**Hand-over after the customer visit**

The customer runs machine halls from our 630 A busbar trunking and moves machines often, with the trunking live. They need a plug-in tap-off box that feeds one branch through a moulded-case breaker. Volume: 1,000 a year.

- **Rating:** 400 V, 50 Hz, 630 A in phases and neutral, IEC 61439-6, IP54. Prospective fault 50 kA; the breaker lets through a 50 kA peak.
- **Breaker, their stock type:** three poles, 255 x 140 x 110 mm, M10 terminals at 45 mm pitch. The toggle throws 38 mm and needs about 150 N.
- **Trunking:** housing 190 mm high. Four live bars, 6 mm thick at 45 mm pitch, start 16 mm behind its face and may lie 1 mm off line. At each outlet only, an earth rail 6 mm thick lies 112.5 mm below the middle, from 50 mm behind the face. Notches 20 x 7 mm, top and bottom, lie 16 mm behind the face, 199.5 mm left and 704.5 mm right of the outlet. There is a keyway between the bottom two bars, and a tab above the housing has a slot for an 8 mm coding pin, 204 mm left and 135 mm up.
- **Cables:** two of 185 mm² a pole, M40 glands, bend radius 125 mm; one earth, M32. All leave at the right-hand end.
- **Room:** 1,050 mm long, 550 mm high.
- **Mass:** 50 kg with breaker, for two fitters.
- The contacts must carry neither weight nor cable pull. Earth makes first.
- Nobody may plug in, remove or open it while ON, or switch on with it half fixed. It must take a 6 mm padlock when off.
- Switching: one hand, cover shut, under 100 N.
- **Works cost:** 900 euro without breaker.

We have sheet-metal, machining, copper and paint shops, and regular suppliers of castings, forgings, extrusions, plastic and rubber mouldings, stampings, springs, gears, laminates and plating.

**Design reasoning**

## What the trunking and breaker already decide

The notches are 904 mm apart, so the box is about that long. Bars and breaker poles share a 45 mm pitch. Three load cases matter:

- **Hanging:** about 52 kg, or 510 N, on the housing before any contact touches.
- **Fault:** 2×10⁻⁷ × 50,000² / 0.045 = 11 kN per metre between neighbouring bars.
- **Misuse:** 170 N at the tip of a 77 mm grip, or 13 N m.

| Choice | Taken | Rejected, and why |
|---|---|---|
| Breaker | Lying along the trunking, links straight | Upright: 255 breaker + 60 bar end + 125 cable bend + 55 lifting handle + 90 for three bars turned side by side = 585 mm, over 550 |
| Cable end | Glands share the end with a clamp | Cable space beyond the clamp: 944 + 125 = 1,069 mm, over 1,050 |
| Gland rows | Two | One row of eight at 66 mm needs over 520 mm of plate, and the lifting handle comes on top |
| Switching | Rotary grip, pinion and rack | Knob sliding straight with the toggle: 150 N, over 100 |
| Interlock | Steel bars behind the clamps | Switch and trip coil: needs a supply and acts only after something has moved |

## Hanging the box before the contacts touch

Two fitters can't hold the box and turn bolts as well. Each end has a 4 mm saddle with horns that straddle the housing. With the clamps wound out, the crossheads hold the box 22 mm off the face, and about 50 mm of each upper horn's flat already rests on the housing. There the flared tips of the live jaws reach 2 mm past the bars' edges, 1.2 mm clear of bars on line, though one 1 mm off line can touch; the earth jaws already touch their rail.

One M10 bolt at each end draws a crosshead with two claws. The first 8 mm of travel swing the claws into their notches; the next 22 mm pull the box home. The fitter winds a few turns at each end in turn. At 5 N m a bolt pulls 5 / (0.2 × 0.01) = 2.5 kN. It sits 13 mm from the middle of the 5 mm cheek, whose neck is 52 mm wide between two glands: 2,500 × 13 / 217 + 2,500 / 260 = 160 MPa. S355 leaves a factor of 2.2 to yield.

## Contacts that follow the bars

Each pole has two silvered copper jaws of three fingers. The fingers total 220 mm², or 2.9 A/mm², and 3.8 at the sleeve holes. Bowed springs press the jaws, and both springs are riveted to sleeves that slide through the strap, so a pair can follow a bar 1.5 mm off centre. I estimate 90 N a jaw.

The earth jaws are the same pieces, mounted 50 mm further back. At home they overlap their rail by 30 mm and the others overlap their bars by 14 mm, so earth leads by 16 mm.

A moulded shroud covers the live jaws. Its bar slots are at most 10.4 mm wide, too narrow for a finger, and its key fits the outlet one way up.

## Copper without bends

The breaker stands 13 mm off the back wall, which brings its terminals level with the jaw straps. Phase links, palms and neutral are then straight 30 x 10 bars. That serves the cost target: saw, drill, tin. Density is 2.1 A/mm², and 3.3 locally at the 11 mm holes.

Laminate carriers on 40 mm posts hold the bars. The neutral has no breaker pole to support it: over its 414 mm span a fault would bend it to 159 MPa. Two more posts cut the longest span to 196 mm and the stress to 36 MPa.

## Turning a stiff toggle by hand

A pinion of 24 teeth, module 2, moves the rack 24 × π/2 = 37.7 mm in a quarter turn. The toggle asks 150 × 0.024 = 3.6 N m. With friction I expect 4.5 N m, or about 70 N at 65 mm. The rack's window leaves 8.4 mm of play, so the breaker's own spring can snap the toggle over.

## One shaft that locks cover and clamps

Two cross pins in the handle shaft pass the cover's keyhole only with the grip upright, at OFF. The outer one alone would let an unscrewed cover come 10 mm forward at ON; it is there to keep the grip from going on a quarter turn out. The inner one lies 1 mm in front of the cover, and the pinion's end play adds 0.3 mm. Tilted over the standoffs 74 mm above the shaft, the cover's lower edge can then come 1.3 × 427 / 74 = 7.5 mm, and its rim overlaps the body by 17 mm. The same pinion turns a crank behind the back wall, which shoots a bar 17 mm out behind the upper claw at each end. At ON a claw meets its bar after 1.3 mm of unwinding. A clamp more than that short of home stands in the bar's way, and the handle stops after about 15 degrees.

A padlock's shackle pushes a slide into the handle base 22.5 degrees past upright, where the breaker is off and the cover is keyed shut.

## Sealing a light cover

At 1.5 mm the cover saves 1.9 kg over 2 mm sheet. Its 9 mm foam is squeezed to 6 mm against standoffs. Four screws hold the cover, none of them in the right-hand third, where two ribs stiffen it. The gland plate is aluminium, so no steel rings a single phase.

## Materials and processes at 1,000 a year

Laser and press brake need no dedicated tools, so the enclosure is folded sheet; a die-cast one would need a large die. I pay for tools only where the shape or the count demands it.

| Pieces | Material | Process and what it asks |
|---|---|---|
| Body; ends, cover, shield | Galvanised steel 2; 1.5 | Laser, brake, weld, powder coat; masked earth points |
| Inner frames, drive bridge | Galvanised steel 2 | Laser, brake; holes clear of bends |
| Gland and top plates | Aluminium 5052, 3 and 2 | Laser, powder coat |
| Saddles, coding bracket | S235, 4 | Laser, brake, zinc |
| Cheeks; claws, lock bars | S355, 5; 8 | Laser, zinc; play in cut slots |
| Crossheads, yokes, nut plates | S355 | Sawn bar, drilled or milled, zinc |
| Rack, coupling; crank | S235, 5; 8 | Laser, zinc |
| Shafts, pinion | 11SMnPb30 | Turned; pinion broached and hobbed |
| Links, palms, neutral; earth bar | Copper ETP 30 x 10; 30 x 5 | Sawn, drilled, tinned; earth bar bent |
| Jaws; jaw springs | CuCr1Zr 2.5; spring steel 1 | Progressive dies, 10,000 of each a year |
| Shroud, handle, handle base | PA6-GF30 V0 | Injection moulded; draft, even walls |
| Bar carriers | GPO-3, 10 | Sawn, milled; slots that run out |
| Guards, barriers; gaskets | Polycarbonate 2; foam | Steel-rule die |
| Carrying handle | Stainless rod 12 | Bent, ends tapped |

Bought: breaker, posts, seals, spring pins, blanking plugs and fasteners.

## Building it from the back wall forwards

1. Weld the ends into the body, coat it, press in studs and standoffs.
2. Fit the clamps, coding bracket, top plate and gland plate.
3. Fit the shroud, line carrier, earth bar, frames, carrying handle and interlock.
4. Bolt jaws to links and tighten them with a dummy outlet in the jaws.
5. Slide the breaker under the links; add load carrier and palms.
6. Set the drive over the toggle; fit barriers and guards.
7. Build the cover, plug in its earth bond, close and test.

## Check against the brief

The model that follows has no screens at the breaker's arc vents; whether it needs them is open, and holds up its release.

| Target | Verdict |
|---|---|
| 630 A, IEC 61439-6 | To be tested; about 170 W estimated to leave through 1.3 m² of steel |
| 50 kA fault | To be tested |
| IP54 | To be tested, first at the cover's unscrewed end |
| Breaker fit | Met: straight links at 45 mm pitch |
| Bars 1 mm off line | Met: with 0.3 mm play at the horns 1.3 mm, and the jaws follow 1.5 mm |
| Cables | Eight M40 holes and one M32; bending to be tried in the 258 mm between bar ends and gland plate |
| Length 1,050, height 550 | Met: 944 and 494 mm |
| Mass 50 kg | Missed: 52 kg; clamps and interlock cost the excess. Hang the box without its cover, which hides the clamp bolts anyway: the cover's face alone weighs 0.94 × 0.44 × 1.5 × 7.85 = 4.9 kg, so two fitters lift 47 kg. The miss stays open: the buyer must be asked whether that will do, or 2.3 kg must come off |
| No weight or cable pull on contacts | Weight met: the horns carry it. Cable pull to be tested: along the trunking only clamp friction and the coding pin hold the box |
| Earth first | Met: 16 mm lead |
| No plugging, removal or opening at ON; no ON half fixed | Met in geometry wherever the live jaws can touch the bars; at ON an unscrewed cover comes at most 7.5 mm forward, within its rim's overlap of 17 mm; forcing to be tested, and above 7 N m on a clamp bolt still unsolved |
| 6 mm padlock | Met: 6.5 mm hole |
| Under 100 N | To be tested; about 70 N estimated |
| 900 euro | Not costed, to be priced piece by piece before release; served by straight copper, folded sheet and clamp pieces common to both ends |

**Weak spots.** A spanner forced on a clamp bolt at ON loads the lock bar's tip. In a bar 5 mm thick the tip would see 315 MPa if the barred claw took half the bolt's 2.5 kN; if it took all, the bar would bend. Both bars are therefore 8 mm thick: all of it then gives 630 × (5/8)² = 246 MPa, against a yield of 355. That lasts to 5 × 355 / 246 = 7 N m; a long spanner gives more and bends the bar. Before release the right-hand bolt needs a shield too, shaped to leave the glands and cables beside it free, or the bars a section sized for that spanner; the forcing test must show that a bent bar still holds its claw. Off the trunking the breaker can be switched on with the claws shut, but shut claws then meet the housing before the live jaws reach the bars. The breaker's arc vents have only about 40 mm of free room. The maker's clearance for a 50 kA fault must be obtained; if it is larger, the metal facing the vents needs insulating screens.

design.py (build123d, millimetres) builds the pieces and their assembly, and ends with product, the parts list, where each made piece names the folder of its shop programs. Its other words: bodies: what moves as one, the first standing still; joins: how the copies of a body hold; joints: a tree, each at 0 in the pose drawn; after: joints that move first; holds_by: the pair that keeps a setting, or hand, or load; stops: copies that meet at the end of a range; loops: pins that close a linkage; couples: gears, screws, belts and cables; followers: pushed along until they touch; springs: their two ends; order: each copy with the way it comes from, and how far; show: about six seconds of the product at work; stands: false if it is held, hung or bolted down; mounted: what a wall, door or bench holds; comes_out: pulls right out; along: threaded on before the wire is fixed; pushed: stays until it is moved on; part_of: the larger machine; yearly: how many are made in a year; spec: the ratings, loads, sizes and flows of such a product; tools: tool points with their payload; harnesses: wires and cables with their ends, holds and runs, cut to length. Part 1 of 3:

FILE: design.py
"""Plug-in busbar tap-off box, 400 V 630 A, with its three-pole breaker fitted."""
from functools import cache
from math import acos, asin, cos, degrees, pi, radians, sin, tan

from build123d import *

# x runs from the cover's left edge, y back from its face, and heights count from the middle of the box.

PLAY = 0.3  # of running fits
EDGE = 0.3  # edge break on sheets that hands meet and that are too large for the tumbler

# Enclosure
LENGTH, HEIGHT, DEPTH, RIM = 941, 444, 252, 25
MID = HEIGHT / 2
SHEET, BODY_T, CHASSIS, PLATE = 1.5, 2, 2, 5  # steel of cover, shield and ends, body, inner frames, drive and clamps
X0, X1, TOP = 43, 916, 217  # outer faces of the body
WALL_Y, CEILING = DEPTH - BODY_T, TOP - BODY_T
LIP, END_LIP, END_FLANGE = 25, 35, 30
HOOK_IN, HOOK_Z, HOOK_H, HOOK_L, HOOK_NOTCH = 26, 150, 16, 54, 36
STANDOFF = 8  # threaded standoffs stop the squeeze of the gaskets, and earth the plates on bare seats
LIP_Y = SHEET + STANDOFF - BODY_T
RIB_L, RIB_H, RIB_FOOT, RIB_Z = 780, 40, 16, 180
COVER_SCREWS = [(x, z) for x in (70, 577) for z in (205, -205)]
SHIELD_H, SHIELD_W = 212, 35
SHIELD_RIVETS = [(0, 15, z) for z in (52, -52)]
BREAKER_X = 416  # the breaker and both handles share this centre line
BOW_Y, BOW_SPAN, BOW_RISE, BOW_D, BOW_R, BOW_TAP = 159, 260, 48, 12, 18, 18
BOW_FEET = [(BREAKER_X + s * BOW_SPAN / 2, BOW_Y) for s in (-1, 1)]
FLANGE_X, FLANGE_Y, FLANGE, WINDOW = 737, 135, (284, 208), (236, 160)
FLANGE_SCREWS = [(u, v) for u in (-130, 130) for v in (-40, 40)] + [(0, 92)]
FLANGE_KEEPER = (0, -92)  # this screw goes in from inside, so the top plate can't drop while the cover is on
DOUBLER = (300, 50, 4)
GLAND_Y, GLAND_Z, GLAND_T, GLAND_PLATE, GLAND_WINDOW = 137, -21, 3, (376, 178), (328, 130)
GLAND_SCREWS = [(u, v) for u in (-165, -55, 55, 165) for v in (-77, 77)]
GLAND_PITCH, GLAND_LANE = 66, 45  # spanner room for glands M40 x 1.5, EN 62444, and a lane for the clamp bolt's socket
GLANDS = [(s * (GLAND_LANE + k * GLAND_PITCH) - GLAND_Z, v * GLAND_PITCH / 2) for s in (-1, 1) for k in (0, 1) for v in (-1, 1)]
GLAND_ROOM = 32  # free radius in which a gland's hexagon turns
EARTH_GLAND = (-139, 0)  # M32 x 1.5
SEAL_IN, SEAL_W, SEAL_RING = 7, 10, 1
COVER_FOAM, PLUG_FOAM, BASE_FOAM = 9, 6, 3  # soft closed-cell foam, drawn free; fitted, it is a third thinner

# Coding bracket and trunking clamps
BRACKET_Y, BRACKET_T, BRACKET_Z = 224, 4, (98, 203)
BRACKET_STUDS = [(201, z) for z in (125, 180)]
CODE_X, CODE_Z, CODE_D, CODE_L, CODE_NOSE, CODE_TAP = 23, 135, 8, 50, 6, 10
# The trunking is the maker's own: a housing 190 high, with a notch 20 wide and 7 deep for each claw, 16 behind its face.
# Its bars, 6 thick, begin 16 behind the face, and its earth rail, 6 thick, runs under the housing from 50 behind it, between the horns
TRUNK, NOTCH = 95, 16
SADDLE_T, SADDLE_H, HORN_X, HORN_L, HORN_ROOT = 4, 185, 36, 98, 133  # here y counts from the body's back
SADDLE_STUDS = [(18, z) for z in (-170, -100, 100, 170)]
CROSSHEAD, CROSSHEAD_Y, CLEVIS = (20, 40, 190), -44, (8.5, 21)
CLAW_T, CLAW_OUT, CLAW_OPEN, CLAW_PIVOT, CLAW_PIN_D = 8, 15.5, 9, (-35, 85), 8
CAM_PIN, CAM_D, CAM_L = (22, 107.5), 6, 21
DRAW, CLAMP_TRAVEL, CLAMP_PITCH = 22, (-1.5, 30), 1.5  # travel past home takes up play; beyond the draw the claws swing open
YOKE, YOKE_BORE, COLLAR_H = (20, 18, 20), 10.2, 5
YOKE_Y = CROSSHEAD_Y + CLAMP_TRAVEL[0] - 2 * (COLLAR_H + PLAY) - YOKE[1]

# Current paths
POLE, BAR_W, BAR_T, EARTH_T = 45, 30, 10, 5
*PHASES, NEUTRAL, EARTH = [(1.5 - k) * POLE for k in range(5)]
POLES = [*PHASES, NEUTRAL]
BETWEEN = [z - POLE / 2 for z in PHASES]
BREAKER_Z, BREAKER = PHASES[1], (255, 140, 110)  # 630 A frame
TERMINAL, PAD_H, PAD_T, FIXINGS = 113.5, 37, 4, (180, 45)
BREAKER_SCREWS = [(BREAKER_X + u * FIXINGS[0] / 2, BREAKER_Z + v * FIXINGS[1] / 2) for u in (-1, 1) for v in (-1, 1)]
POST_H, CARRIER_X, CARRIER, GROOVE, COMB = 40, (154, 568), (260, 40, 10), (2, 2), 6
POSTS = [(x, z) for x in CARRIER_X for z in (-EARTH, EARTH)]
NEUTRAL_POSTS = [(x, NEUTRAL) for x in (350, 460)]  # they brace the neutral against a short circuit
BAR_Y = WALL_Y - POST_H - CARRIER[2]  # rear face of the bars
PLATE_Y = BAR_Y + PAD_H  # back of the breaker
PLUG_X, BAR_X0, BAR_X1 = 227, 139, 647
LUG_X, LUG_HOLES = BAR_X1 - 30, (-15, 15)  # bar end 30, DIN 43673: two holes of 11
NUT_PLATE, NUT_PINS = (54, 25, 12), (-7, 7)
STRAP, STRAP_HOLES, STRAP_TAP, RIVET_Y, RIVET_HOLE = (50, 50, 15), (-13, 13), 20, 36, 6.1
JAW_T, JAW_HEEL, JAW_KNEE, JAW_TOUCH, JAW_SET = 2.5, -20, 15, 50, 6.1
SPRING_T, SPRING_ARCH, SPRING_ENDS = 1, 1.5, (-18, 46)
SLEEVE_D, SLEEVE_WALL, SLEEVE_HOLE, SLEEVE_L = 8, 0.8, 8.4, STRAP[2] + 2 * (JAW_T + SPRING_ARCH)
SLITS, SLIT_W, SLIT_FROM = (-9, 9), 3, 9
SHROUD_T, CUP, CUP_H, CUP_WALL, CUP_ROOT = 3, (64, 33), 50, 2.5, 1.2
CUP_DRAFT = (3, 1)  # the slotted ends lean further, since cavity and core shut on each other there
SHROUD_STUDS = [(u, v) for u in (-45, 45) for v in (NEUTRAL, PHASES[0])]
PLUG_OPENING = (68, 176)  # 8 clear of the jaws
EARTH_X0, EARTH_RISE_X, EARTH_R = 178, 533, 10
EARTH_STUDS = [(PLUG_X + u, EARTH) for u in (-38, 38)]
BOND_X, BOND_Y, BOND_Z, BOND_L = 600, 70, -90, 470
BOND_SEAT, BOND_LUG, TAB_L, TAB_RISE, TAB_T = 6, 1, 17, 8, 0.8

# Inner frames and guards
FRAME_W, DECK_Y, GUARD_T = 206, 119, 2
BRIDGE_LEGS, BRIDGE_FOOT = (-96, 170), 15
BRIDGE_SCREWS = [(BREAKER_X + u, z) for u in (-70, 70) for z in (BRIDGE_LEGS[0] - BRIDGE_FOOT, BRIDGE_LEGS[1] + BRIDGE_FOOT)]
RAIL_X, FOOT_Z, FOOT_BEND = 88, -152, -137
TOP_SCREWS = [(BREAKER_X - 82, 208), (BREAKER_X + 82, 208), (RAIL_X, 77)]
FOOT_STUDS = [(x, FOOT_Z) for x, _ in TOP_SCREWS]
GUARD_SCREWS = [(x, z) for x in (RAIL_X, BREAKER_X - 94, BREAKER_X + 94) for z in (-70, 125)]
BARRIER_TABS = (-10, 105)
SIDE_X = BREAKER_X - FRAME_W / 2 - 5
SIDE_STUDS = [(SIDE_X - 16, y) for y in (145, 220)]

# Rotary drive
SHAFT_X, SHAFT_Z, SHAFT, SHAFT_L, SHAFT_TIP, SHAFT_NOSE = BREAKER_X, 131, 10, 135, -25, 5
ON, LOCK, LOST = 90, -22.5, 20  # degrees clockwise from the upright grip; through LOST the toggle is free to snap over
STOPS = (-35, 95)  # 5 degrees beyond reset and ON, for the play in the drive
MODULE, TEETH, PRESSURE, BACKLASH = 2, 24, 20, 0.15
PITCH_R, TOOTH = MODULE * TEETH / 2, pi * MODULE
STROKE, RACK_TRAVEL, WINDOW_PLAY = PITCH_R * radians(ON), [PITCH_R * radians(a) for a in STOPS], PITCH_R * radians(LOST)
SLIDE_X = BREAKER_X + STROKE / 2  # the toggle at OFF
RACK_Z = SHAFT_Z - PITCH_R - BREAKER_Z
RACK_GAPS = [SHAFT_X - SLIDE_X + k * TOOTH for k in range(-5, 10)]
JOURNAL, HUB_BACK, HUB_FRONT, HUB_PIN = 25, -12, 20, 14
SOCKET, PILOT, PIN_D, NOSE_R = SHAFT + 0.1, 10.5, 4, (3, 7.5)  # the square hole takes plated bright bar
SPACER_D, SPACER_BORE, SPACER_L = 10, 5.1, PLATE + 0.6  # the pinion can tilt, so that the shaft's tip finds the handle
LIFT, SPACER_COLLAR, PINION_COLLAR = 3, 16, 32  # collars carry the rack over the guards
GEAR_Y, LID_Y = DECK_Y - LIFT - (SPACER_L - PLATE) / 2, DECK_Y - LIFT - SPACER_L
GUIDES = [(BREAKER_X + u, 70) for u in (-75, 50)]
LID_SCREWS = GUIDES + [(SHAFT_X + u, 150) for u in (-36, 36)]
TOGGLE_PIVOT, TOGGLE_ARM, TOGGLE_D, TOGGLE_W = 56, 70, 18, 22.5
TOGGLE_OFF, *TOGGLE_ENDS = (degrees(asin((STROKE / 2 - u) / TOGGLE_ARM)) for u in (0, RACK_TRAVEL[0] + WINDOW_PLAY, RACK_TRAVEL[1]))

# Interlock behind the back wall: a crank on the drive shoots a bar behind the upper claw of each clamp
TAIL, TAIL_L, TAIL_D, TAIL_SEAL = 9.5, 151, 9.3, 2.4
CRANK, CRANK_R, CRANK_BORE = (42, 24, 8), 12, 9.4
CRANK_Y = DEPTH + TAIL_SEAL + CRANK[2]  # its rear face
TAIL_END = CRANK_Y - WALL_Y
CRANK_PINS = {s: (SHAFT_X - s * CRANK_R * sin(radians(ON / 2)), SHAFT_Z + s * CRANK_R * cos(radians(ON / 2))) for s in (-1, 1)}
BOLT_Z, BOLT_H, BOLT_OUT = 122, 10, CLAW_OUT - CLAW_T / 2 - 2  # at OFF the tips stand 2 short of the claws
BOLT_T = 8  # bears a clamp bolt's whole pull on one claw
BOLT_ROOM = BOLT_T + 2 * PLAY
ENDS = {-1: X0, 1: X1}

# Rotary handle: heights count from the cover's face
BASE_R, BASE_H, BASE_GAP, WALL = 43, 17, 2, 3
CORNER, RIB_ROOT, BLEND = WALL / 2, WALL / 4, 2  # radii of inside corners
HUB_R, HUB_H, DOME_H = 36, BASE_H + 0.3, 32
GRIP_H, GRIP_TIP, GRIP_W = 52, 77, 28
BOSS_R, BOSS_END, COUPLING_R, KEY_SLOT, DOG_W = 18, 9.5, 23, 5, 9
LEAD_L, LEAD_ANGLE, LEAD_BLEND = 1, 20, 1  # the O-ring goes in between two lead-ins, ISO 3601-2
LEAD_W, RING_SEAT = LEAD_L * tan(radians(LEAD_ANGLE)), BOSS_END + 3.2
KEY_H, KEY_L = 12, 28
COVER_PIN_D, COVER_PIN_H = 3, 2.5  # a second pin, between cover and coupling, holds the cover back at ON
SHAFT_PINS = [SHAFT_TIP + h for h in (HUB_PIN - GEAR_Y, KEY_H)]  # one holds the pinion, one keys the cover
COUPLING_SCREWS = [(-14, 0), (14, 0)]
STOP_R, STOP_D, EAR_W, EAR_AT = 31, 9, 6, 270  # the coupling's ear runs between two screw bosses
EAR_HALF = degrees(asin((STOP_D + EAR_W + PLAY) / 2 / STOP_R))
BASE_SCREWS = [(STOP_R * cos(radians(a)), STOP_R * sin(radians(a))) for a in (EAR_AT - STOPS[1] - EAR_HALF, EAR_AT - STOPS[0] + EAR_HALF, EAR_AT - sum(STOPS) / 2 - 180)]
LOCK_R, LOCK_X, TONGUE, LOCK_TRAVEL, LOCK_SEAT, LOCK_SPRING, KEEPER_R = 29, -5.5, 5, 7, 19.5, 16, 50
SHACKLE_H, SHACKLE_D, LOCK_WIRE = 45.7, 6.5, 0.5  # for a lock-out padlock, shackle 6 x 38

CLEAR = {4: 4.5, 5: 5.5, 6: 6.6, 8: 9, 10: 11}
CLINCH = {5: 6.4, 6: 8.7}
FRONT, REAR, UP, DOWN, LEFT, RIGHT = (0, -1, 0), (0, 1, 0), (0, 0, 1), (0, 0, -1), (-1, 0, 0), (1, 0, 0)
STANDING = (Align.CENTER, Align.CENTER, Align.MIN)


def on(point, way=FRONT, turn=0):
    """A place at point whose z axis runs along way."""
    return Plane(point, x_dir=UP if way[0] else RIGHT, z_dir=way).location * Rot(Z=turn)


def bent(plane, middle, t, start, end, radius=None):
    """Sheet folded along its middle line in plane, from start to end across it; the inside radius is t unless given."""
    with BuildPart() as sheet:
        with BuildSketch(plane.offset(start)):
            with BuildLine():
                FilletPolyline(middle, radius=(radius or t) + t / 2)
            trace(line_width=t)
        extrude(amount=end - start, dir=plane.z_dir)
    return sheet.part


def deburred(sheet, t, edge, shortest=5):
    """The sheet with its outline and windows broken by edge, or as cut if that is 0; round holes and shorter edges stay square."""
    with BuildPart() as piece:
        add(sheet)
        if edge:
            cuts = piece.faces().filter_by(lambda f: 2 * f.area < t * f.outer_wire().length)
            rims = set(cuts.edges()) & set((piece.faces() - cuts).edges())
            chamfer([e for e in piece.edges() if e in rims and not e.is_closed and e.length > shortest], edge)
    return piece.part


def holes(points, d, way=UP, reach=12):
    """Holes in the part being built, to both sides of each point."""
    with Locations([on(p, way) for p in points]):
        Cylinder(d / 2, 2 * reach, mode=Mode.SUBTRACT)


def cored(points, d, start, end):
    """Drafted pilots for thread-forming screws in the part being built."""
    pin = Cone(d / 2, d / 2 - (end - start) * tan(radians(0.55)), end - start, align=STANDING, mode=Mode.PRIVATE)
    with Locations(at_z(start, points)):
        add(pin, mode=Mode.SUBTRACT)


def block(low, high, mode=Mode.ADD):
    with Locations(low):
        Box(*(b - a for a, b in zip(low, high)), align=Align.MIN, mode=mode)


def panel(x0, x1, y0, y1, r, mode=Mode.ADD):
    with Locations(((x0 + x1) / 2, (y0 + y1) / 2)):
        RectangleRounded(x1 - x0, y1 - y0, r, mode=mode)


def turned(*profile):
    """A corner of the profile is (r, z), or (r, z, radius) if it is rounded."""
    with BuildPart() as piece:
        with BuildSketch(Plane.XZ) as section:
            Polygon(*(corner[:2] for corner in profile), align=None)
            for r, z, radius in (corner for corner in profile if len(corner) == 3):
                fillet(section.vertices().sort_by_distance((r, z))[0], radius)
        revolve(axis=Axis.Z)
    return piece.part


def ring(bore, d, h):
    return turned((bore / 2, 0), (d / 2, 0), (d / 2, h), (bore / 2, h))


def at_y(y, points):
    return [(x, y, z) for x, z in points]


def at_z(z, points):
    return [(x, y, z) for x, y in points]


# Enclosure

def make_body(edge=EDGE):
    y0, y1, z = LIP_Y + BODY_T / 2, DEPTH - BODY_T / 2, TOP - BODY_T / 2
    with BuildPart() as body:
        add(bent(Plane.YZ, [(y0, TOP - LIP), (y0, z), (y1, z), (y1, -z), (y0, -z), (y0, LIP - TOP)], BODY_T, X0, X1))
        holes(at_y(LIP_Y, COVER_SCREWS), CLINCH[6], REAR)
        with BuildSketch(Plane.XY.offset(TOP)), Locations((FLANGE_X, FLANGE_Y)):
            RectangleRounded(*WINDOW, 6)
        extrude(amount=-BODY_T, mode=Mode.SUBTRACT)
        holes(at_z(TOP, BOW_FEET + TOP_SCREWS + [(FLANGE_X + u, FLANGE_Y + v) for u, v in FLANGE_SCREWS]), CLEAR[6])
        holes([(FLANGE_X, FLANGE_Y + FLANGE_KEEPER[1], TOP)], CLINCH[6])
        with BuildSketch(Plane.XZ.offset(-DEPTH)), Locations((PLUG_X, 0)):  # one opening for all poles, and one for the earth strap
            RectangleRounded(*PLUG_OPENING, 4)
            with Locations((0, EARTH)):
                RectangleRounded(STRAP[0] + 2, STRAP[2] + 2, 1)
        extrude(amount=BODY_T, mode=Mode.SUBTRACT)
        holes(at_y(DEPTH, [(x, z) for u, z in SADDLE_STUDS for x in (X0 + u, X1 - u)]), CLEAR[6], REAR)
        holes(at_y(DEPTH, FOOT_STUDS + EARTH_STUDS + [(PLUG_X + u, z) for u, z in SHROUD_STUDS]), 6, REAR)
        holes(at_y(DEPTH, POSTS + NEUTRAL_POSTS), 8, REAR)
        holes([(SHAFT_X, DEPTH, SHAFT_Z)], TAIL_D + PLAY, REAR)
        holes(at_z(-TOP, [(BOND_X, BOND_Y), *SIDE_STUDS]), 6)
    return deburred(body.part, BODY_T, edge)


def end_wall(side):
    """A tray that fits in the body, its flanges and sealing lip turned toward side; x = 0 is its outer face."""
    x, z, y0, y1 = side * SHEET / 2, CEILING - SHEET / 2, LIP_Y + SHEET / 2, WALL_Y - SHEET / 2
    edge, lip_end, corner = side * END_FLANGE, TOP - LIP - 0.3, CEILING - 2 * SHEET
    with BuildPart() as wall:
        add(bent(Plane.XZ, [(edge, z), (x, z), (x, -z), (edge, -z)], SHEET, 2 * SHEET - WALL_Y, -LIP_Y - 2 * BODY_T))
        add(bent(Plane.XY, [(x, FLANGE_Y), (x, y1), (edge, y1)], SHEET, -corner, corner))
        add(bent(Plane.XY, [(x, FLANGE_Y), (x, y0), (side * END_LIP, y0)], SHEET, -lip_end, lip_end))
        with Locations((x, LIP_Y + BODY_T + PLAY, 0)):  # the web runs on under the body's lips, beyond two bend reliefs
            with Locations([(0, 0, s * (lip_end + corner) / 2) for s in (-1, 1)]):
                Box(SHEET, BODY_T, corner - lip_end, align=(Align.CENTER, Align.MIN, Align.CENTER))
            with Locations([(0, 0, s * (lip_end + SHEET / 2)) for s in (-1, 1)]):
                Box(SHEET, 2 * BODY_T, SHEET, mode=Mode.SUBTRACT)
        with Locations((side * HOOK_IN, y0, HOOK_Z)):  # slot for the cover's hook
            Box(CHASSIS + 2, SHEET, HOOK_H + 1, mode=Mode.SUBTRACT)
        holes([(side * u, WALL_Y, z) for u, z in SADDLE_STUDS], CLEAR[6], REAR)
    return wall.part


def make_left_wall(edge=EDGE):
    with BuildPart() as wall:
        add(end_wall(1))
        holes([(0, y, z) for y, z in BRACKET_STUDS], CLEAR[6], RIGHT)
    return deburred(wall.part, SHEET, edge, END_FLANGE)


def make_right_wall(edge=EDGE):
    with BuildPart() as wall:
        add(end_wall(-1))
        with BuildSketch(Plane.YZ), Locations((GLAND_Y, GLAND_Z)):
            RectangleRounded(*GLAND_WINDOW, 6, rotation=90)
        extrude(amount=-SHEET, mode=Mode.SUBTRACT)
        holes([(0, GLAND_Y + v, GLAND_Z + u) for u, v in GLAND_SCREWS], CLINCH[6], RIGHT)
    return deburred(wall.part, SHEET, edge, END_FLANGE)


def make_cover(edge=EDGE):
    m, corner = SHEET / 2, 2 * SHEET
    with BuildPart() as cover:
        add(bent(Plane.YZ, [(RIM, MID - m), (m, MID - m), (m, m - MID), (RIM, m - MID)], SHEET, corner, LENGTH - corner))
        add(bent(Plane.XY, [(m, RIM), (m, m), (LENGTH - m, m), (LENGTH - m, RIM)], SHEET, corner - MID, MID - corner))
        for z in (-MID, MID - SHEET):  # the rims close the corners to 0.3
            block((0, corner, z), (LENGTH, RIM, z + SHEET))
        for x in (0, LENGTH - SHEET):
            block((x, corner, SHEET + 0.3 - MID), (x + SHEET, RIM, MID - SHEET - 0.3))
        with BuildSketch(Plane.XZ), Locations((SHAFT_X, SHAFT_Z)):  # the shaft's key pin passes only with the grip upright
            Circle(8)
            SlotOverall(KEY_L + 4, 6, rotation=90)
        extrude(amount=-SHEET, mode=Mode.SUBTRACT)
        holes(at_y(0, COVER_SCREWS), CLEAR[6], REAR)
        holes([(SHAFT_X + u, 0, SHAFT_Z + v) for u, v in BASE_SCREWS], CLEAR[4], REAR)
        holes(SHIELD_RIVETS, 4.1, RIGHT)
    return deburred(cover.part, SHEET, edge)


def make_shield(edge=EDGE):
    """Comes off with the cover, and until then keeps a spanner from the left clamp's bolt."""
    x, z, web = 1.5 * SHEET, (SHIELD_H - SHEET) / 2, SHIELD_H / 2 - 2 * SHEET - 0.5
    with BuildPart() as shield:
        add(bent(Plane.XZ, [(SHIELD_W, z), (x, z), (x, -z), (SHIELD_W, -z)], SHEET, 4 - BRACKET_Y, -4))
        block((SHEET, RIM, -web), (2 * SHEET, DEPTH, web))
        holes(SHIELD_RIVETS, 4.1, RIGHT)
    return deburred(shield.part, SHEET, edge)


def make_cover_rib():  # keeps the gasket squeezed at the end that has no screws
    return bent(Plane.YZ, [(SHEET / 2, -RIB_FOOT), (SHEET / 2, 0), (RIB_H, 0)], SHEET, -RIB_L / 2, RIB_L / 2)


def make_cover_hook():  # leads the cover on to the shaft, bears it when unscrewed, and catches it by a notch
    with BuildPart() as hook:
        add(bent(Plane.XY, [(20, CHASSIS / 2), (0, CHASSIS / 2), (0, HOOK_L)], CHASSIS, -HOOK_H / 2, HOOK_H / 2))
        chamfer(hook.edges().filter_by(Axis.X).group_by(Axis.Y)[-1], 6)
        with Locations([(0, HOOK_NOTCH, s * HOOK_H / 2) for s in (-1, 1)]):
            Box(CHASSIS, 6, 6, mode=Mode.SUBTRACT)
    return hook.part


def make_cover_gasket():
    with BuildPart() as gasket:
        with BuildSketch():
            for inset, mode in ((SEAL_IN, Mode.ADD), (SEAL_IN + SEAL_W, Mode.SUBTRACT)):
                panel(X0 + inset, X1 - inset, inset - TOP, TOP - inset, 3, mode)
            with Locations(COVER_SCREWS):
                RectangleRounded(26, 18, 2)
        extrude(amount=COVER_FOAM)
        holes(COVER_SCREWS, 9)
    return gasket.part


def frame_gasket(outside, window, screws):
    with BuildPart() as gasket:
        with BuildSketch():
            RectangleRounded(*outside, 6)
            RectangleRounded(*window, 6, mode=Mode.SUBTRACT)
        extrude(amount=COVER_FOAM / 2, both=True)
        holes(screws, 9)
    return gasket.part


def make_flange_gasket():
    return frame_gasket(FLANGE, WINDOW, FLANGE_SCREWS + [FLANGE_KEEPER])


def make_gland_gasket():
    return frame_gasket(GLAND_PLATE, GLAND_WINDOW, GLAND_SCREWS)


def make_plug_gasket():  # seals on the outlet's face, and is stretched round the earth strap
    half = PLUG_OPENING[0] / 2 + 15
    with BuildPart() as gasket:
        with BuildSketch():
            panel(-half, half, EARTH - 22, TRUNK, 8)
            RectangleRounded(*PLUG_OPENING, 4, mode=Mode.SUBTRACT)
            with Locations((0, EARTH)):
                Rectangle(STRAP[0] - 2, STRAP[2] - 2, mode=Mode.SUBTRACT)
        extrude(amount=PLUG_FOAM)
    return gasket.part


def make_top_plate():
    with BuildPart() as plate:
        with BuildSketch():
            RectangleRounded(*FLANGE, 6)
        extrude(amount=BODY_T)
        holes(FLANGE_SCREWS, CLINCH[6])
        holes([FLANGE_KEEPER], CLEAR[6])
    return plate.part


def make_gland_plate():  # two cables a pole and one for earth, in the order of their bars
    with BuildPart() as plate:
        with BuildSketch():
            RectangleRounded(*GLAND_PLATE, 6)
        extrude(amount=GLAND_T)
        holes(GLAND_SCREWS, CLEAR[6])
        holes(GLANDS, 40 + PLAY)
        holes([EARTH_GLAND], 32 + PLAY)
    return plate.part


def make_handle_doubler():  # spreads the carrying handle's load over the top wall
    with BuildPart() as doubler:
        with BuildSketch():
            RectangleRounded(*DOUBLER[:2], 6)
        extrude(amount=DOUBLER[2])
        holes([(s * BOW_SPAN / 2, 0) for s in (-1, 1)], CLEAR[6])
    return doubler.part


def make_carrying_handle():
    x = BOW_SPAN / 2
    with BuildPart() as bow:
        with BuildLine(Plane.XZ):
            FilletPolyline((-x, 0), (-x, BOW_RISE), (x, BOW_RISE), (x, 0), radius=BOW_R)
        with BuildSketch(), Locations((-x, 0)):
            Circle(BOW_D / 2)
        sweep()
        holes([(-x, 0), (x, 0)], 6, reach=BOW_TAP)
    return bow.part


# Fixing to the trunking

def make_coding_bracket():
    x, y = X0 - BRACKET_T / 2, BRACKET_Y + BRACKET_T / 2
    with BuildPart() as bracket:
        add(bent(Plane.XY, [(x, 188), (x, y), (5, y)], BRACKET_T, *BRACKET_Z))
        fillet(bracket.edges().filter_by(Axis.Y).group_by(Axis.X)[0], 8)
        holes([(CODE_X, y, CODE_Z + v) for v in (15, -15, -28)], CLEAR[6], REAR)
        holes([(CODE_X, y, CODE_Z)], CLEAR[4], REAR)
        holes([(x, y, z) for y, z in BRACKET_STUDS], 6, RIGHT)
    return bracket.part


def make_coding_pin():
    """Enters an upright slot beside the outlet, and places the box along the trunking."""
    r = CODE_D / 2
    return turned((2, 0), (r, 0), (r, CODE_L - CODE_NOSE), (r / 2, CODE_L), (0, CODE_L), (0, CODE_TAP), (2, CODE_TAP))


def make_saddle(edge=EDGE):  # lies on the housing's face; its horns straddle the housing and bear the box before the plug enters
    flat, inner = HORN_X - 2 * SADDLE_T, TRUNK + PLAY
    with BuildSketch() as horns:
        Polygon((0, HORN_ROOT), (21, HORN_ROOT), (21, inner), (HORN_L - 22, inner), (HORN_L, inner + 8), (HORN_L, inner + 18), (24, SADDLE_H), (0, SADDLE_H), align=None)
        mirror(about=Plane.XZ)
    with BuildPart() as saddle:
        add(bent(Plane.XY, [(0, SADDLE_T / 2), (HORN_X, SADDLE_T / 2), (HORN_X, HORN_L)], SADDLE_T, -SADDLE_H, SADDLE_H))
        with BuildSketch(Plane.YZ.offset(flat)):
            Rectangle(2 * HORN_L, 2 * SADDLE_H)
            add(horns.sketch, mode=Mode.SUBTRACT)
        extrude(amount=HORN_X, mode=Mode.SUBTRACT)
        with Locations([(0, 0, s * SADDLE_H) for s in (-1, 1)]):  # set back beyond the cheek
            Box(12, 2 * SADDLE_T, 2 * (SADDLE_H - HORN_ROOT), mode=Mode.SUBTRACT)
        holes(at_y(0, SADDLE_STUDS), 6, REAR)
    return deburred(saddle.part, SADDLE_T, edge)


def make_clamp_cheek():  # lies on the end wall, guides the claws' pins and the lock bar, and carries the cam pins
    y, z = CLAW_PIVOT
    gland = GLAND_Y + GLAND_PITCH / 2 - DEPTH
    with BuildPart() as cheek:
        with BuildSketch(Plane.YZ):
            Polygon((SADDLE_T, 0), (SADDLE_T, TRUNK + 2), (30, TRUNK + 2), (30, 115), (21, HORN_ROOT), (-22, HORN_ROOT), (-22, TRUNK + 1),
                    (gland + GLAND_ROOM, TRUNK + 1), (gland + GLAND_ROOM, GLAND_LANE), (YOKE_Y, GLAND_LANE), (YOKE_Y, 0), align=None)
            with Locations((gland, GLAND_LANE)):  # its neck passes between two glands
                Circle(GLAND_ROOM, mode=Mode.SUBTRACT)
            with Locations((y + sum(CLAMP_TRAVEL) / 2, z)):
                SlotOverall(CLAMP_TRAVEL[1] - CLAMP_TRAVEL[0] + CLAW_PIN_D, CLAW_PIN_D + PLAY, mode=Mode.SUBTRACT)
            with Locations((CRANK_Y + BOLT_ROOM / 2 - DEPTH, BOLT_Z)):
                Rectangle(BOLT_ROOM, BOLT_H + 2 * PLAY, mode=Mode.SUBTRACT)
            mirror(about=Plane.XZ)
        extrude(amount=-PLATE)
        holes([(0, CAM_PIN[0], s * CAM_PIN[1]) for s in (-1, 1)], CAM_D, RIGHT)
    return cheek.part


def make_cam_pin():
    with BuildPart() as pin:
        Cylinder(CAM_D / 2, CAM_L, align=STANDING)
    return pin.part


def make_clamp_yoke():  # takes the clamp bolt's pull, 2.5 kN at 5 N m
    with BuildPart() as yoke:
        Box(*YOKE, align=(Align.MAX, Align.MIN, Align.CENTER))
        holes([(PLATE - CLAW_OUT, 0, 0)], YOKE_BORE, REAR, YOKE[1])
    return yoke.part


def make_crosshead():  # draws the box home by its two claws; wound back, its rear face pushes the box off the bars
    with BuildPart() as crosshead:
        Box(*CROSSHEAD, align=(Align.CENTER, Align.MIN, Align.CENTER))
        with Locations([(0, 0, s * CROSSHEAD[2] / 2) for s in (-1, 1)]):
            Box(CLEVIS[0], 2 * CROSSHEAD[1], 2 * CLEVIS[1], mode=Mode.SUBTRACT)
        holes([(0, CLAW_PIVOT[0] - CROSSHEAD_Y, s * CLAW_PIVOT[1]) for s in (-1, 1)], CLAW_PIN_D, RIGHT)
        holes([(0, 0, 0)], 10, REAR, CROSSHEAD[1])
    return crosshead.part


def make_claw():  # the cam pin in its slot holds it shut through the draw; its tab bars the lock bar until it is home
    y, z = CLAW_PIVOT
    hook, shank, tab = SADDLE_T + NOTCH - y, TRUNK + 1 - z, CRANK_Y - DEPTH - 1 - y
    home, knee, out = (Vector(CAM_PIN[0] - y - travel, CAM_PIN[1] - z) for travel in (CLAMP_TRAVEL[0], DRAW, CLAMP_TRAVEL[1]))
    with BuildPart() as claw:
        with BuildSketch(Plane.YZ):
            Circle(9)
            Polygon((0, -9), (28, -9), (28, shank), (hook, shank), (hook, shank - 7), (hook + 11, shank - 7), (hook + 11, 26), (hook + 7, 30),
                    (tab, 30), (tab, 40), (14, 40), (14, 9), (0, 9), align=None)
            for end in (home, out.rotate(Axis.Z, -CLAW_OPEN)):
                SlotCenterPoint((knee + end) / 2, end, CAM_D + PLAY, mode=Mode.SUBTRACT)
            Circle((CLAW_PIN_D + PLAY) / 2, mode=Mode.SUBTRACT)
        extrude(amount=CLAW_T / 2, both=True)
    return claw.part


def make_lock_shaft():  # its square floats in the pinion, and its round end turns in the back wall
    with BuildPart() as shaft:
        add(square_shaft(TAIL, TAIL_L))
        add(Pos(Z=-TAIL_L) * ring(TAIL_D, 2 * TAIL, TAIL_END), mode=Mode.SUBTRACT)
        with Locations(Location((0, 0, CRANK[2] / 2 - TAIL_L), (90, -ON / 2, 0))):
            Cylinder(PIN_D / 2, 2 * TAIL, mode=Mode.SUBTRACT)
    return shaft.part


def crank_blank():
    with BuildPart() as blank:
        with BuildSketch():
            SlotOverall(*CRANK[:2])
        extrude(amount=CRANK[2])
    return blank.part


def make_lock_crank():
    with BuildPart() as crank:
        add(crank_blank())
        holes([(0, 0)], CRANK_BORE)
        holes([(-CRANK_R, 0), (CRANK_R, 0)], 5)
        holes([(0, 0, CRANK[2] / 2)], PIN_D, REAR)
    return crank.part


def lock_bar(side):  # x runs from its eye to its tip; it is cranked to pass the other bar's eye
    x, z = CRANK_PINS[side]
    tip, low, high = side * (ENDS[side] - x) + BOLT_OUT, side * (BOLT_Z - z) - BOLT_H / 2, side * (BOLT_Z - z) + BOLT_H / 2
    with BuildPart() as bar:
        with BuildSketch():
            Circle(9)
            Polygon((-9, 0), (9, 0), (13, 7), (40, 7), (tip - 60, low), (tip, low), (tip, high), (tip - 60, high), (tip - 80, high + 5), (40, 21), (-2, 21), (-9, 14), align=None)
            Circle(SPACER_D / 2, mode=Mode.SUBTRACT)
        extrude(amount=BOLT_T)
    return bar.part


def make_left_lock_bar(edge=EDGE):
    return deburred(lock_bar(-1), BOLT_T, edge)


def make_right_lock_bar(edge=EDGE):
    return deburred(lock_bar(1), BOLT_T, edge)


# Plug and conductors

def cups(inset, start, radius):
    """One cup a pole, or the room inside it, its top rounded with that radius."""
    with BuildPart() as cup:
        block((inset - CUP[0] / 2, inset - CUP[1] / 2, start), (CUP[0] / 2 - inset, CUP[1] / 2 - inset, CUP_H - inset))
        for axis, angle in zip((Axis.X, Axis.Y), CUP_DRAFT):
            draft(cup.faces().filter_by(axis), Plane.XY, angle)
        fillet(cup.edges().group_by(Axis.Z)[1], 2 + CUP_WALL - inset)
        fillet(cup.edges().group_by(Axis.Z)[-1], radius)
    return [Pos(Y=z) * cup.part for z in POLES]


def shroud_room():
    return cups(CUP_WALL, -SHROUD_T, CUP_ROOT)


def make_jaw_shroud():
    with BuildPart() as shroud:
        with BuildSketch():
            RectangleRounded(108, 184, 6)
        extrude(amount=-SHROUD_T)
        add(cups(0, 0, 2))
        with BuildSketch(), Locations((0, BETWEEN[0])):  # a key between two cups lets the plug in one way up only
            Rectangle(3.2, POLE - CUP[1] + 2 * CUP_WALL + 2)
        extrude(amount=CUP_H - 3, taper=1)
        fillet(shroud.edges(Select.NEW).group_by(Axis.Z)[0], CUP_ROOT)
        fillet(shroud.faces().filter_by(Plane.XY).sort_by(Axis.Z)[1].inner_wires().edges(), CUP_ROOT)
        add(shroud_room(), mode=Mode.SUBTRACT)
        with BuildSketch(Plane.YZ), Locations([(z, 0) for z in POLES]):  # slots for trunking bars 6 thick, too narrow for a finger
            Polygon((-4.5, 20), (4.5, 20), (5.2, CUP_H), (-5.2, CUP_H), align=None)
        extrude(amount=CUP[0], both=True, mode=Mode.SUBTRACT)
        holes(SHROUD_STUDS, CLEAR[6])
    return shroud.part


def make_jaw_strap():
    with BuildPart() as strap:
        Box(*STRAP, align=(Align.CENTER, Align.MIN, Align.CENTER))
        holes([(u, 0, 0) for u in STRAP_HOLES], 8, REAR, STRAP_TAP)
        holes([(u, RIVET_Y) for u in STRAP_HOLES], SLEEVE_HOLE)
    return strap.part


def fingers(middle, t, radius, hole):
    """A leaf of three fingers; the origin lies between its rivets."""
    with BuildPart() as leaf:
        add(bent(Plane.YZ, [(y, z + t / 2) for y, z in middle], t, -STRAP[0] / 2, STRAP[0] / 2, radius))
        with BuildSketch(), Locations([(u, SLIT_FROM + JAW_TOUCH) for u in SLITS]):
            SlotOverall(2 * JAW_TOUCH, SLIT_W, rotation=90)
        extrude(amount=2 * JAW_SET, both=True, mode=Mode.SUBTRACT)
        holes([(u, 0) for u in STRAP_HOLES], hole)
    return leaf.part


def make_contact_jaw():
    """Rocks on its heel; the bar of 6 lifts it 1.5, and the pair follows a bar that lies as far off centre."""
    return fingers([(JAW_HEEL - 7, 1.5), (JAW_HEEL, 0), (JAW_KNEE, 0), (JAW_TOUCH, -JAW_SET), (JAW_TOUCH + 10, 3.6 - JAW_SET)], JAW_T, 4, SLEEVE_HOLE)


def make_jaw_spring():
    """A bow, bent further when free, that presses its jaw on the bar with 90 N and on the strap with 230 N."""
    heel, tip = SPRING_ENDS
    drop = JAW_SET * (tip - JAW_KNEE) / (JAW_TOUCH - JAW_KNEE)
    return fingers([(heel, 0), (heel / 2, SPRING_ARCH), (JAW_KNEE, SPRING_ARCH), (tip, -drop)], SPRING_T, 8, RIVET_HOLE)


def make_jaw_sleeve():
    """Both springs are riveted on its ends; it slides in strap and jaws, so that both jaws press alike."""
    return ring(SLEEVE_D - 2 * SLEEVE_WALL, SLEEVE_D, SLEEVE_L)


STRAP_BOLTS = [(PLUG_X + u, 0, CLEAR[8]) for u in STRAP_HOLES]
LINE_HOLES = [(CARRIER_X[0], 0, CLEAR[8])] + STRAP_BOLTS
LOAD_HOLES = [(CARRIER_X[1], 0, CLEAR[8])] + [(LUG_X + u, 0, CLEAR[10]) for u in LUG_HOLES] + [(LUG_X, v, PIN_D) for v in NUT_PINS]
EARTH_HOLES = STRAP_BOLTS + [(x, 0, CLEAR[6]) for x, _ in EARTH_STUDS]
PHASE_LINK = (BAR_X0, BREAKER_X - TERMINAL + 12.5, LINE_HOLES + [(BREAKER_X - TERMINAL, 0, CLEAR[10])])
PALM = (BREAKER_X + TERMINAL - 12.5, BAR_X1, [(BREAKER_X + TERMINAL, 0, CLEAR[10])] + LOAD_HOLES)
NEUTRAL_LINK = (BAR_X0, BAR_X1, LINE_HOLES + [(x, 0, CLEAR[8]) for x, _ in NEUTRAL_POSTS] + LOAD_HOLES)


def flat_bar(start, end, drilled):
    with BuildPart() as bar:
        block((0, -BAR_W / 2, 0), (end - start, BAR_W / 2, BAR_T))
        for x, v, d in drilled:
            holes([(x - start, v)], d)
    return bar.part


def make_phase_link():
    return flat_bar(*PHASE_LINK)


def make_outgoing_palm():
    return flat_bar(*PALM)


def make_neutral_link():
    return flat_bar(*NEUTRAL_LINK)


def make_earth_bar():  # y = 0 lies on the back wall
    low, high = -EARTH_T / 2, BAR_Y - WALL_Y - EARTH_T / 2
    with BuildPart() as bar:
        add(bent(Plane.XY, [(EARTH_X0, low), (EARTH_RISE_X, low), (EARTH_RISE_X, high), (BAR_X1, high)], EARTH_T, -BAR_W / 2, BAR_W / 2, EARTH_R - EARTH_T / 2))
        for y, drilled in ((low, EARTH_HOLES), (high, LOAD_HOLES)):
            for x, v, d in drilled:
                holes([(x, y, v)], d, REAR)
    return bar.part


def make_nut_plate():  # pinned behind its bar; the bolts take two lugs, back to back on the front face
    with BuildPart() as plate:
        Box(*NUT_PLATE, align=STANDING)
        holes([(u, 0) for u in LUG_HOLES], 10, reach=NUT_PLATE[2])
        holes([(0, v) for v in NUT_PINS], PIN_D, reach=NUT_PLATE[2])
    return plate.part


def make_bar_carrier():
    with BuildPart() as carrier:
        Box(*CARRIER, align=STANDING)
        holes([(z, 0) for z in (-EARTH, *POLES, EARTH)], CLEAR[8])
        with Locations([(z, 0, CARRIER[2] - GROOVE[1]) for z in BETWEEN]):  # a groove and two slots grip each barrier
            Box(GROOVE[0], CARRIER[1], GROOVE[1], align=STANDING, mode=Mode.SUBTRACT)
        with BuildSketch(), Locations([(z, s * CARRIER[1] / 2) for z in BETWEEN for s in (-1, 1)]):
            SlotCenterToCenter(2 * COMB, GROOVE[0], rotation=90)
        extrude(amount=CARRIER[2], mode=Mode.SUBTRACT)
    return carrier.part


def make_phase_barrier():  # pushed over the carrier, up to the breaker and down to the shroud; its tabs stand in the guard, which lies on y = 0
    half = CARRIER[1] / 2 - COMB
    with BuildPart() as barrier:
        with BuildSketch():
            panel(-24, 134, 0, WALL_Y - SHROUD_T - DECK_Y - 0.5, 2)
            for u in BARRIER_TABS:
                panel(u - 8, u + 8, -10, 5, 2)
            panel(-half, half, BAR_Y + GROOVE[1] - DECK_Y, 140, 0.5, Mode.SUBTRACT)
        extrude(amount=GUARD_T / 2, both=True)
    return barrier.part


def guard(x0, x1, half, carrier_x, screws):
    with BuildPart() as sheet:
        with BuildSketch():
            panel(x0, x1, -half, half, 6)
            with Locations([(carrier_x + u, z) for u in BARRIER_TABS for z in BETWEEN]):
                SlotOverall(21, 5, mode=Mode.SUBTRACT)
            panel(BREAKER_X - FRAME_W / 2, BREAKER_X + FRAME_W / 2, 52, 106, 2, Mode.SUBTRACT)  # it lifts past the rack
        extrude(amount=GUARD_T)
        holes(screws, CLEAR[5])
    return sheet.part


def make_line_guard():
    return guard(X0 + 4, GUARD_SCREWS[2][0] + 8, TOP - LIP - 3, CARRIER_X[0], GUARD_SCREWS[:4])


def make_load_guard():
    return guard(GUARD_SCREWS[4][0] - 8, CARRIER_X[1] + 160, 150, CARRIER_X[1], GUARD_SCREWS[4:])


# Inner frames and rotary drive

def upright(y, x, width, screws, slant=0):
    """A frame that hangs from the top wall and stands on the back wall, its face at y."""
    m, top, foot = y + CHASSIS / 2, CEILING - CHASSIS / 2, WALL_Y - CHASSIS / 2
    with BuildPart() as frame:
        add(bent(Plane.YZ, [(screws[0][1] - 14, top), (m, top), (m, FOOT_BEND + slant), (foot, FOOT_BEND), (foot, FOOT_Z - 10)], CHASSIS, x - width / 2, x + width / 2))
        holes(at_z(top, screws), CLINCH[6])
        holes([(u, foot, FOOT_Z) for u, _ in screws], 7, REAR)
    return frame.part


def make_breaker_plate():
    with BuildPart() as plate:
        add(upright(PLATE_Y, BREAKER_X, FRAME_W, TOP_SCREWS[:2], WALL_Y - CHASSIS - PLATE_Y))  # its foot is set back at 45 degrees
        holes(at_y(PLATE_Y, BREAKER_SCREWS + BRIDGE_SCREWS), CLINCH[5], REAR)
        holes(at_y(PLATE_Y, NEUTRAL_POSTS), 44, REAR)
        holes([(SHAFT_X, PLATE_Y, SHAFT_Z)], 20, REAR)
    return plate.part


def make_guard_rail():
    with BuildPart() as rail:
        add(upright(DECK_Y, RAIL_X, 26, TOP_SCREWS[2:]))
        holes(at_y(DECK_Y, GUARD_SCREWS[:2]), CLINCH[5], REAR)
    return rail.part


def make_side_guard():  # shuts the way to the line side under the bridge
    foot = CHASSIS / 2 - CEILING
    with BuildPart() as side:
        add(bent(Plane.XZ, [(SIDE_X - 27, foot), (SIDE_X, foot), (SIDE_X, BRIDGE_LEGS[0] - 2)], CHASSIS, 8 - WALL_Y, -DECK_Y - 3))
        holes(at_z(foot, SIDE_STUDS), 7)
    return side.part


def make_drive_bridge():
    deck, foot, (low, high), toe = DECK_Y + CHASSIS / 2, PLATE_Y - CHASSIS / 2, BRIDGE_LEGS, BRIDGE_FOOT + 9
    with BuildPart() as bridge:
        add(bent(Plane.YZ, [(foot, low - toe), (foot, low), (deck, low), (deck, high), (foot, high), (foot, high + toe)], CHASSIS, BREAKER_X - FRAME_W / 2, BREAKER_X + FRAME_W / 2))
        x, below, above = SIDE_X + CHASSIS, *(BREAKER_Z + s * (BREAKER[1] / 2 + 2.5) for s in (-1, 1))
        for y, z0, z1 in ((BAR_Y - BAR_T - 9, low + 5, below), (PLATE_Y - 2, above, high - 5)):  # two flaps shut the ways to the line side beside the breaker
            add(bent(Plane.XY, [(x + 20, deck), (x, deck), (x, y)], CHASSIS, z0, z1))
        block((x - CHASSIS / 2, DECK_Y + 8, high - 5), (x + CHASSIS / 2, PLATE_Y - 2, CEILING - DOUBLER[2] - 2))
        holes(at_y(foot, BRIDGE_SCREWS), 6, REAR)
        holes(at_y(deck, GUARD_SCREWS[2:] + LID_SCREWS), CLINCH[5], REAR)
        holes([(SHAFT_X, deck, SHAFT_Z)], JOURNAL, REAR)
        with BuildSketch(Plane.XZ.offset(-DECK_Y)), Locations((BREAKER_X, BREAKER_Z)):
            RectangleRounded(74, 28, 3)
        extrude(amount=-CHASSIS, mode=Mode.SUBTRACT)
    return bridge.part


def make_drive_lid():
    with BuildPart() as lid:
        with BuildSketch():
            panel(-85, 62, -73, 33, 6)
        extrude(amount=CHASSIS)
        holes([(x - SHAFT_X, z - SHAFT_Z) for x, z in LID_SCREWS], 5.3)
        holes([(0, 0)], JOURNAL)
    return lid.part


def bush(room):
    """A collar, and a body as long as the room for the part that runs on it."""
    bore, r, collar = SPACER_BORE / 2, (SPACER_D - PLAY) / 2, SPACER_COLLAR / 2
    return turned((bore, 0), (collar, 0), (collar, LIFT), (r, LIFT), (r, LIFT + room), (bore, LIFT + room))


def make_guide_bush():
    return bush(SPACER_L)


def make_lock_bush():
    return bush(BOLT_ROOM)


def make_rack_slide():  # runs greased on two bushes; the origin lies in the window that takes the toggle
    half, slope = (TOOTH / 2 + BACKLASH) / 2, tan(radians(PRESSURE))
    flank = [(half + v * slope, v) for v in (-1.25 * MODULE, MODULE)]
    with BuildPart() as slide:
        with BuildSketch():
            Polygon((-30, -22), (22, -22), (55, 35), (83, 35), (83, 60), (62, RACK_Z + MODULE), (-62, RACK_Z + MODULE), (-90, 60), (-121, 60), (-121, 35), (-63, 35), align=None)
            with Locations((-WINDOW_PLAY / 2, 0)):
                RectangleRounded(TOGGLE_D + PLAY + WINDOW_PLAY, TOGGLE_W + 4, 1, mode=Mode.SUBTRACT)
            with Locations([(x - SLIDE_X + sum(RACK_TRAVEL) / 2, z - BREAKER_Z) for x, z in GUIDES]):
                SlotCenterToCenter(RACK_TRAVEL[1] - RACK_TRAVEL[0], SPACER_D, mode=Mode.SUBTRACT)
            with Locations([(u, RACK_Z) for u in RACK_GAPS]):
                Polygon(*flank, *[(-u, v) for u, v in flank[::-1]], align=None, mode=Mode.SUBTRACT)
        extrude(amount=PLATE)
    return slide.part


def make_pinion():
    base_r, root_r = PITCH_R * cos(radians(PRESSURE)), PITCH_R - 1.25 * MODULE

    def flank(r, side):
        a = acos(min(base_r / r, 1))
        half = (TOOTH / 2 - BACKLASH) / 2 / PITCH_R + tan(radians(PRESSURE)) - radians(PRESSURE) - tan(a) + a
        return r * cos(half), side * r * sin(half)

    radii = [base_r + (PITCH_R + MODULE - base_r) * k / 4 for k in range(5)]
    with BuildSketch() as tooth:
        with BuildLine():
            for side in (-1, 1):
                Spline([flank(r, side) for r in radii])
            Polyline(flank(base_r, -1), flank(root_r - 1, -1), flank(root_r - 1, 1), flank(base_r, 1))
            ThreePointArc(flank(radii[-1], -1), (radii[-1], 0), flank(radii[-1], 1))
        make_face()
    with BuildPart() as pinion:
        with BuildSketch():
            Circle(root_r)
            with PolarLocations(0, TEETH):
                add(tooth.sketch)
        extrude(amount=PLATE)
        with Locations((0, 0, -LIFT)):
            Cylinder(PINION_COLLAR / 2, LIFT, align=STANDING)
        with Locations((0, 0, HUB_BACK)):
            Cylinder((JOURNAL - PLAY) / 2, HUB_FRONT - HUB_BACK, align=STANDING)
            Cylinder(PILOT / 2, HUB_FRONT - HUB_BACK, align=STANDING, mode=Mode.SUBTRACT)
            Box(SOCKET, SOCKET, HUB_FRONT - HUB_BACK, align=STANDING, mode=Mode.SUBTRACT)
        holes([(0, 0, HUB_PIN)], PIN_D, REAR, JOURNAL)
    return pinion.part


def square_shaft(side, length):
    """Square bar with a turned lead-in, whose tip is z = 0."""
    with BuildPart() as shaft:
        block((-side / 2, -side / 2, -length), (side / 2, side / 2, 0))
        add(turned((0, 0), (0, -length), (NOSE_R[1], -length), (NOSE_R[1], -SHAFT_NOSE), (NOSE_R[0], 0)), mode=Mode.INTERSECT)
    return shaft.part


def make_shaft():
    with BuildPart() as shaft:
        add(square_shaft(SHAFT, SHAFT_L))
        holes([(0, 0, z) for z in SHAFT_PINS], PIN_D, REAR)
        holes([(0, 0, SHAFT_TIP + COVER_PIN_H)], COVER_PIN_D, REAR)
    return shaft.part


# Rotary handle

def make_handle_base():
    r, gland, collar, under = BOSS_R + 0.3, BOSS_R + 1.6, BOSS_END + 0.3, BASE_H - WALL
    with BuildPart() as base:
        add(turned((BASE_R, BASE_GAP), (BASE_R - 0.1, 8, 4), (HUB_R + 1, BASE_H), (r, BASE_H), (r + 0.05, RING_SEAT), (gland, RING_SEAT),
                   (gland, collar + LEAD_L, LEAD_BLEND), (gland + LEAD_W, collar), (BOSS_R + 4, collar), (BOSS_R + 4.1, under - 1), (BOSS_R + 5, under),
                   (35.5, under, CORNER), (BASE_R - WALL - 0.2, 7), (BASE_R - WALL, BASE_GAP)))
        with BuildSketch(Plane.XY.offset(under)), Locations(BASE_SCREWS):
            Circle(STOP_D / 2 + 0.1)
        extrude(amount=-under, taper=0.5)
        cored(BASE_SCREWS, 3.5, 0, under)
        # The padlock slide's pocket, with a lead-in, lies where the key pin holds the cover shut
        for h, size, depth, taper, mode in ((under, 10.5, 6, 1, Mode.ADD), (BASE_H, 6.6, LOCK_TRAVEL, 1, Mode.SUBTRACT), (BASE_H, 8.6, 2, 45, Mode.SUBTRACT)):
            with BuildSketch(Plane.XY.offset(h)), Locations(Rot(Z=-LOCK) * Pos(LOCK_X, LOCK_R)):
                Rectangle(size + 1, size)
            extrude(amount=-depth, taper=taper, mode=mode)
    return base.part


def make_base_gasket():
    return ring(2 * BASE_R - 14, 2 * BASE_R, BASE_FOAM)


def grip_form(inset, radius):
    """The grip, or the room inside it, its top rounded with that radius."""
    with BuildPart() as form:
        for h, half, tail, tip in ((HUB_H, GRIP_W / 2, -34, GRIP_TIP), (GRIP_H - inset, GRIP_W / 2 - 1, -23, GRIP_TIP - 1)):
            with BuildSketch(Plane.XY.offset(h)) as outline:
                with Locations((0, (tail + tip) / 2)):
                    Rectangle(2 * (half - inset), tip - tail - 2 * inset)
                fillet(outline.vertices().group_by(Axis.Y)[0], 12 - inset)
                fillet(outline.vertices().group_by(Axis.Y)[-1], 8 - inset)
        loft()
        fillet(form.edges().group_by(Axis.Z)[-1], radius)
    return form.part


def hub_form(inset):
    """The hub's cone, or the room inside it."""
    return turned((0, HUB_H), (HUB_R - inset, HUB_H), (HUB_R - 0.1 - inset, 22 - inset / 2), (24 - inset / 2, DOME_H - inset), (0, DOME_H - inset))

def handle_moulding():
    with BuildPart() as inner:  # bearing boss, the padlock slide's guide ribs and screw bosses
        add(turned((BOSS_R - 2.5, BOSS_END), (BOSS_R - LEAD_W, BOSS_END), (BOSS_R, BOSS_END + LEAD_L, LEAD_BLEND), (BOSS_R + 0.8, GRIP_H), (BOSS_R - 3.1, GRIP_H)))
        with BuildSketch(Plane.YZ), Locations([(LOCK_R + s * (PLATE / 2 + 1.4), 0) for s in (-1, 1)]):
            Polygon((-0.9, LOCK_SEAT), (0.9, LOCK_SEAT), (1.2, GRIP_H), (-1.2, GRIP_H), align=None)
        extrude(amount=GRIP_W / 2 - 1.5, both=True)
        for points, h in (([(0, KEEPER_R)], LOCK_SEAT), (COUPLING_SCREWS, BOSS_END)):
            boss = turned((0, h), (3.5, h), (4.1, GRIP_H), (0, GRIP_H))
            with Locations(points):
                add(boss)
        fillet(inner.edges(Select.NEW).filter_by_position(Axis.Z, HUB_H, GRIP_H - WALL), BLEND)
    with BuildPart() as grip_room:
        add(grip_form(WALL, BLEND))
        add(inner.part, mode=Mode.SUBTRACT)
        roots = grip_room.edges(Select.NEW).group_by(Axis.Z, tol_digits=2)[-1].filter_by_position(Axis.Y, -BOSS_R, GRIP_TIP)
        roots = roots.sort_by_distance((0, LOCK_R, GRIP_H))
        fillet(roots[2:], RIB_ROOT)
        fillet(roots[:2], PLAY)  # these clear the padlock slide's edges
    with BuildPart() as hub_room:
        add(hub_form(WALL))
        add(inner.part, mode=Mode.SUBTRACT)
        fillet(hub_room.edges(Select.NEW).group_by(Axis.Z, tol_digits=2)[-1], CORNER)
    with BuildPart() as handle:
        add(grip_form(0, 4))
        add(hub_form(0))
        fillet(handle.edges(Select.NEW), CORNER)
        for room in (grip_room, hub_room):
            add(room.part, mode=Mode.SUBTRACT)
        add(inner.part.split(Plane.XY.offset(HUB_H), Keep.BOTTOM))
        with BuildSketch(Plane.XY.offset(BOSS_END)):  # two dogs drive the coupling
            Circle(BOSS_R - LEAD_W)
            Circle(BOSS_R - 2.5, mode=Mode.SUBTRACT)
            Rectangle(DOG_W - PLAY, 3 * BOSS_R, mode=Mode.INTERSECT)
        extrude(amount=-3, taper=1)
        cored(COUPLING_SCREWS, 2.9, BOSS_END, DOME_H - WALL)
        cored([(0, KEEPER_R)], 3, LOCK_SEAT, GRIP_H - WALL)
        with BuildSketch(Plane.XY.offset(GRIP_H)), Locations((0, -4)):  # oval thumb rest
            SlotOverall(30, 15, rotation=90)
        extrude(amount=-1, taper=30, mode=Mode.SUBTRACT)
    return handle.part


def make_rotary_handle():
    with BuildPart() as handle:
        add(handle_moulding())
        holes([(0, LOCK_R, SHACKLE_H)], SHACKLE_D, RIGHT, GRIP_W)
    return handle.part
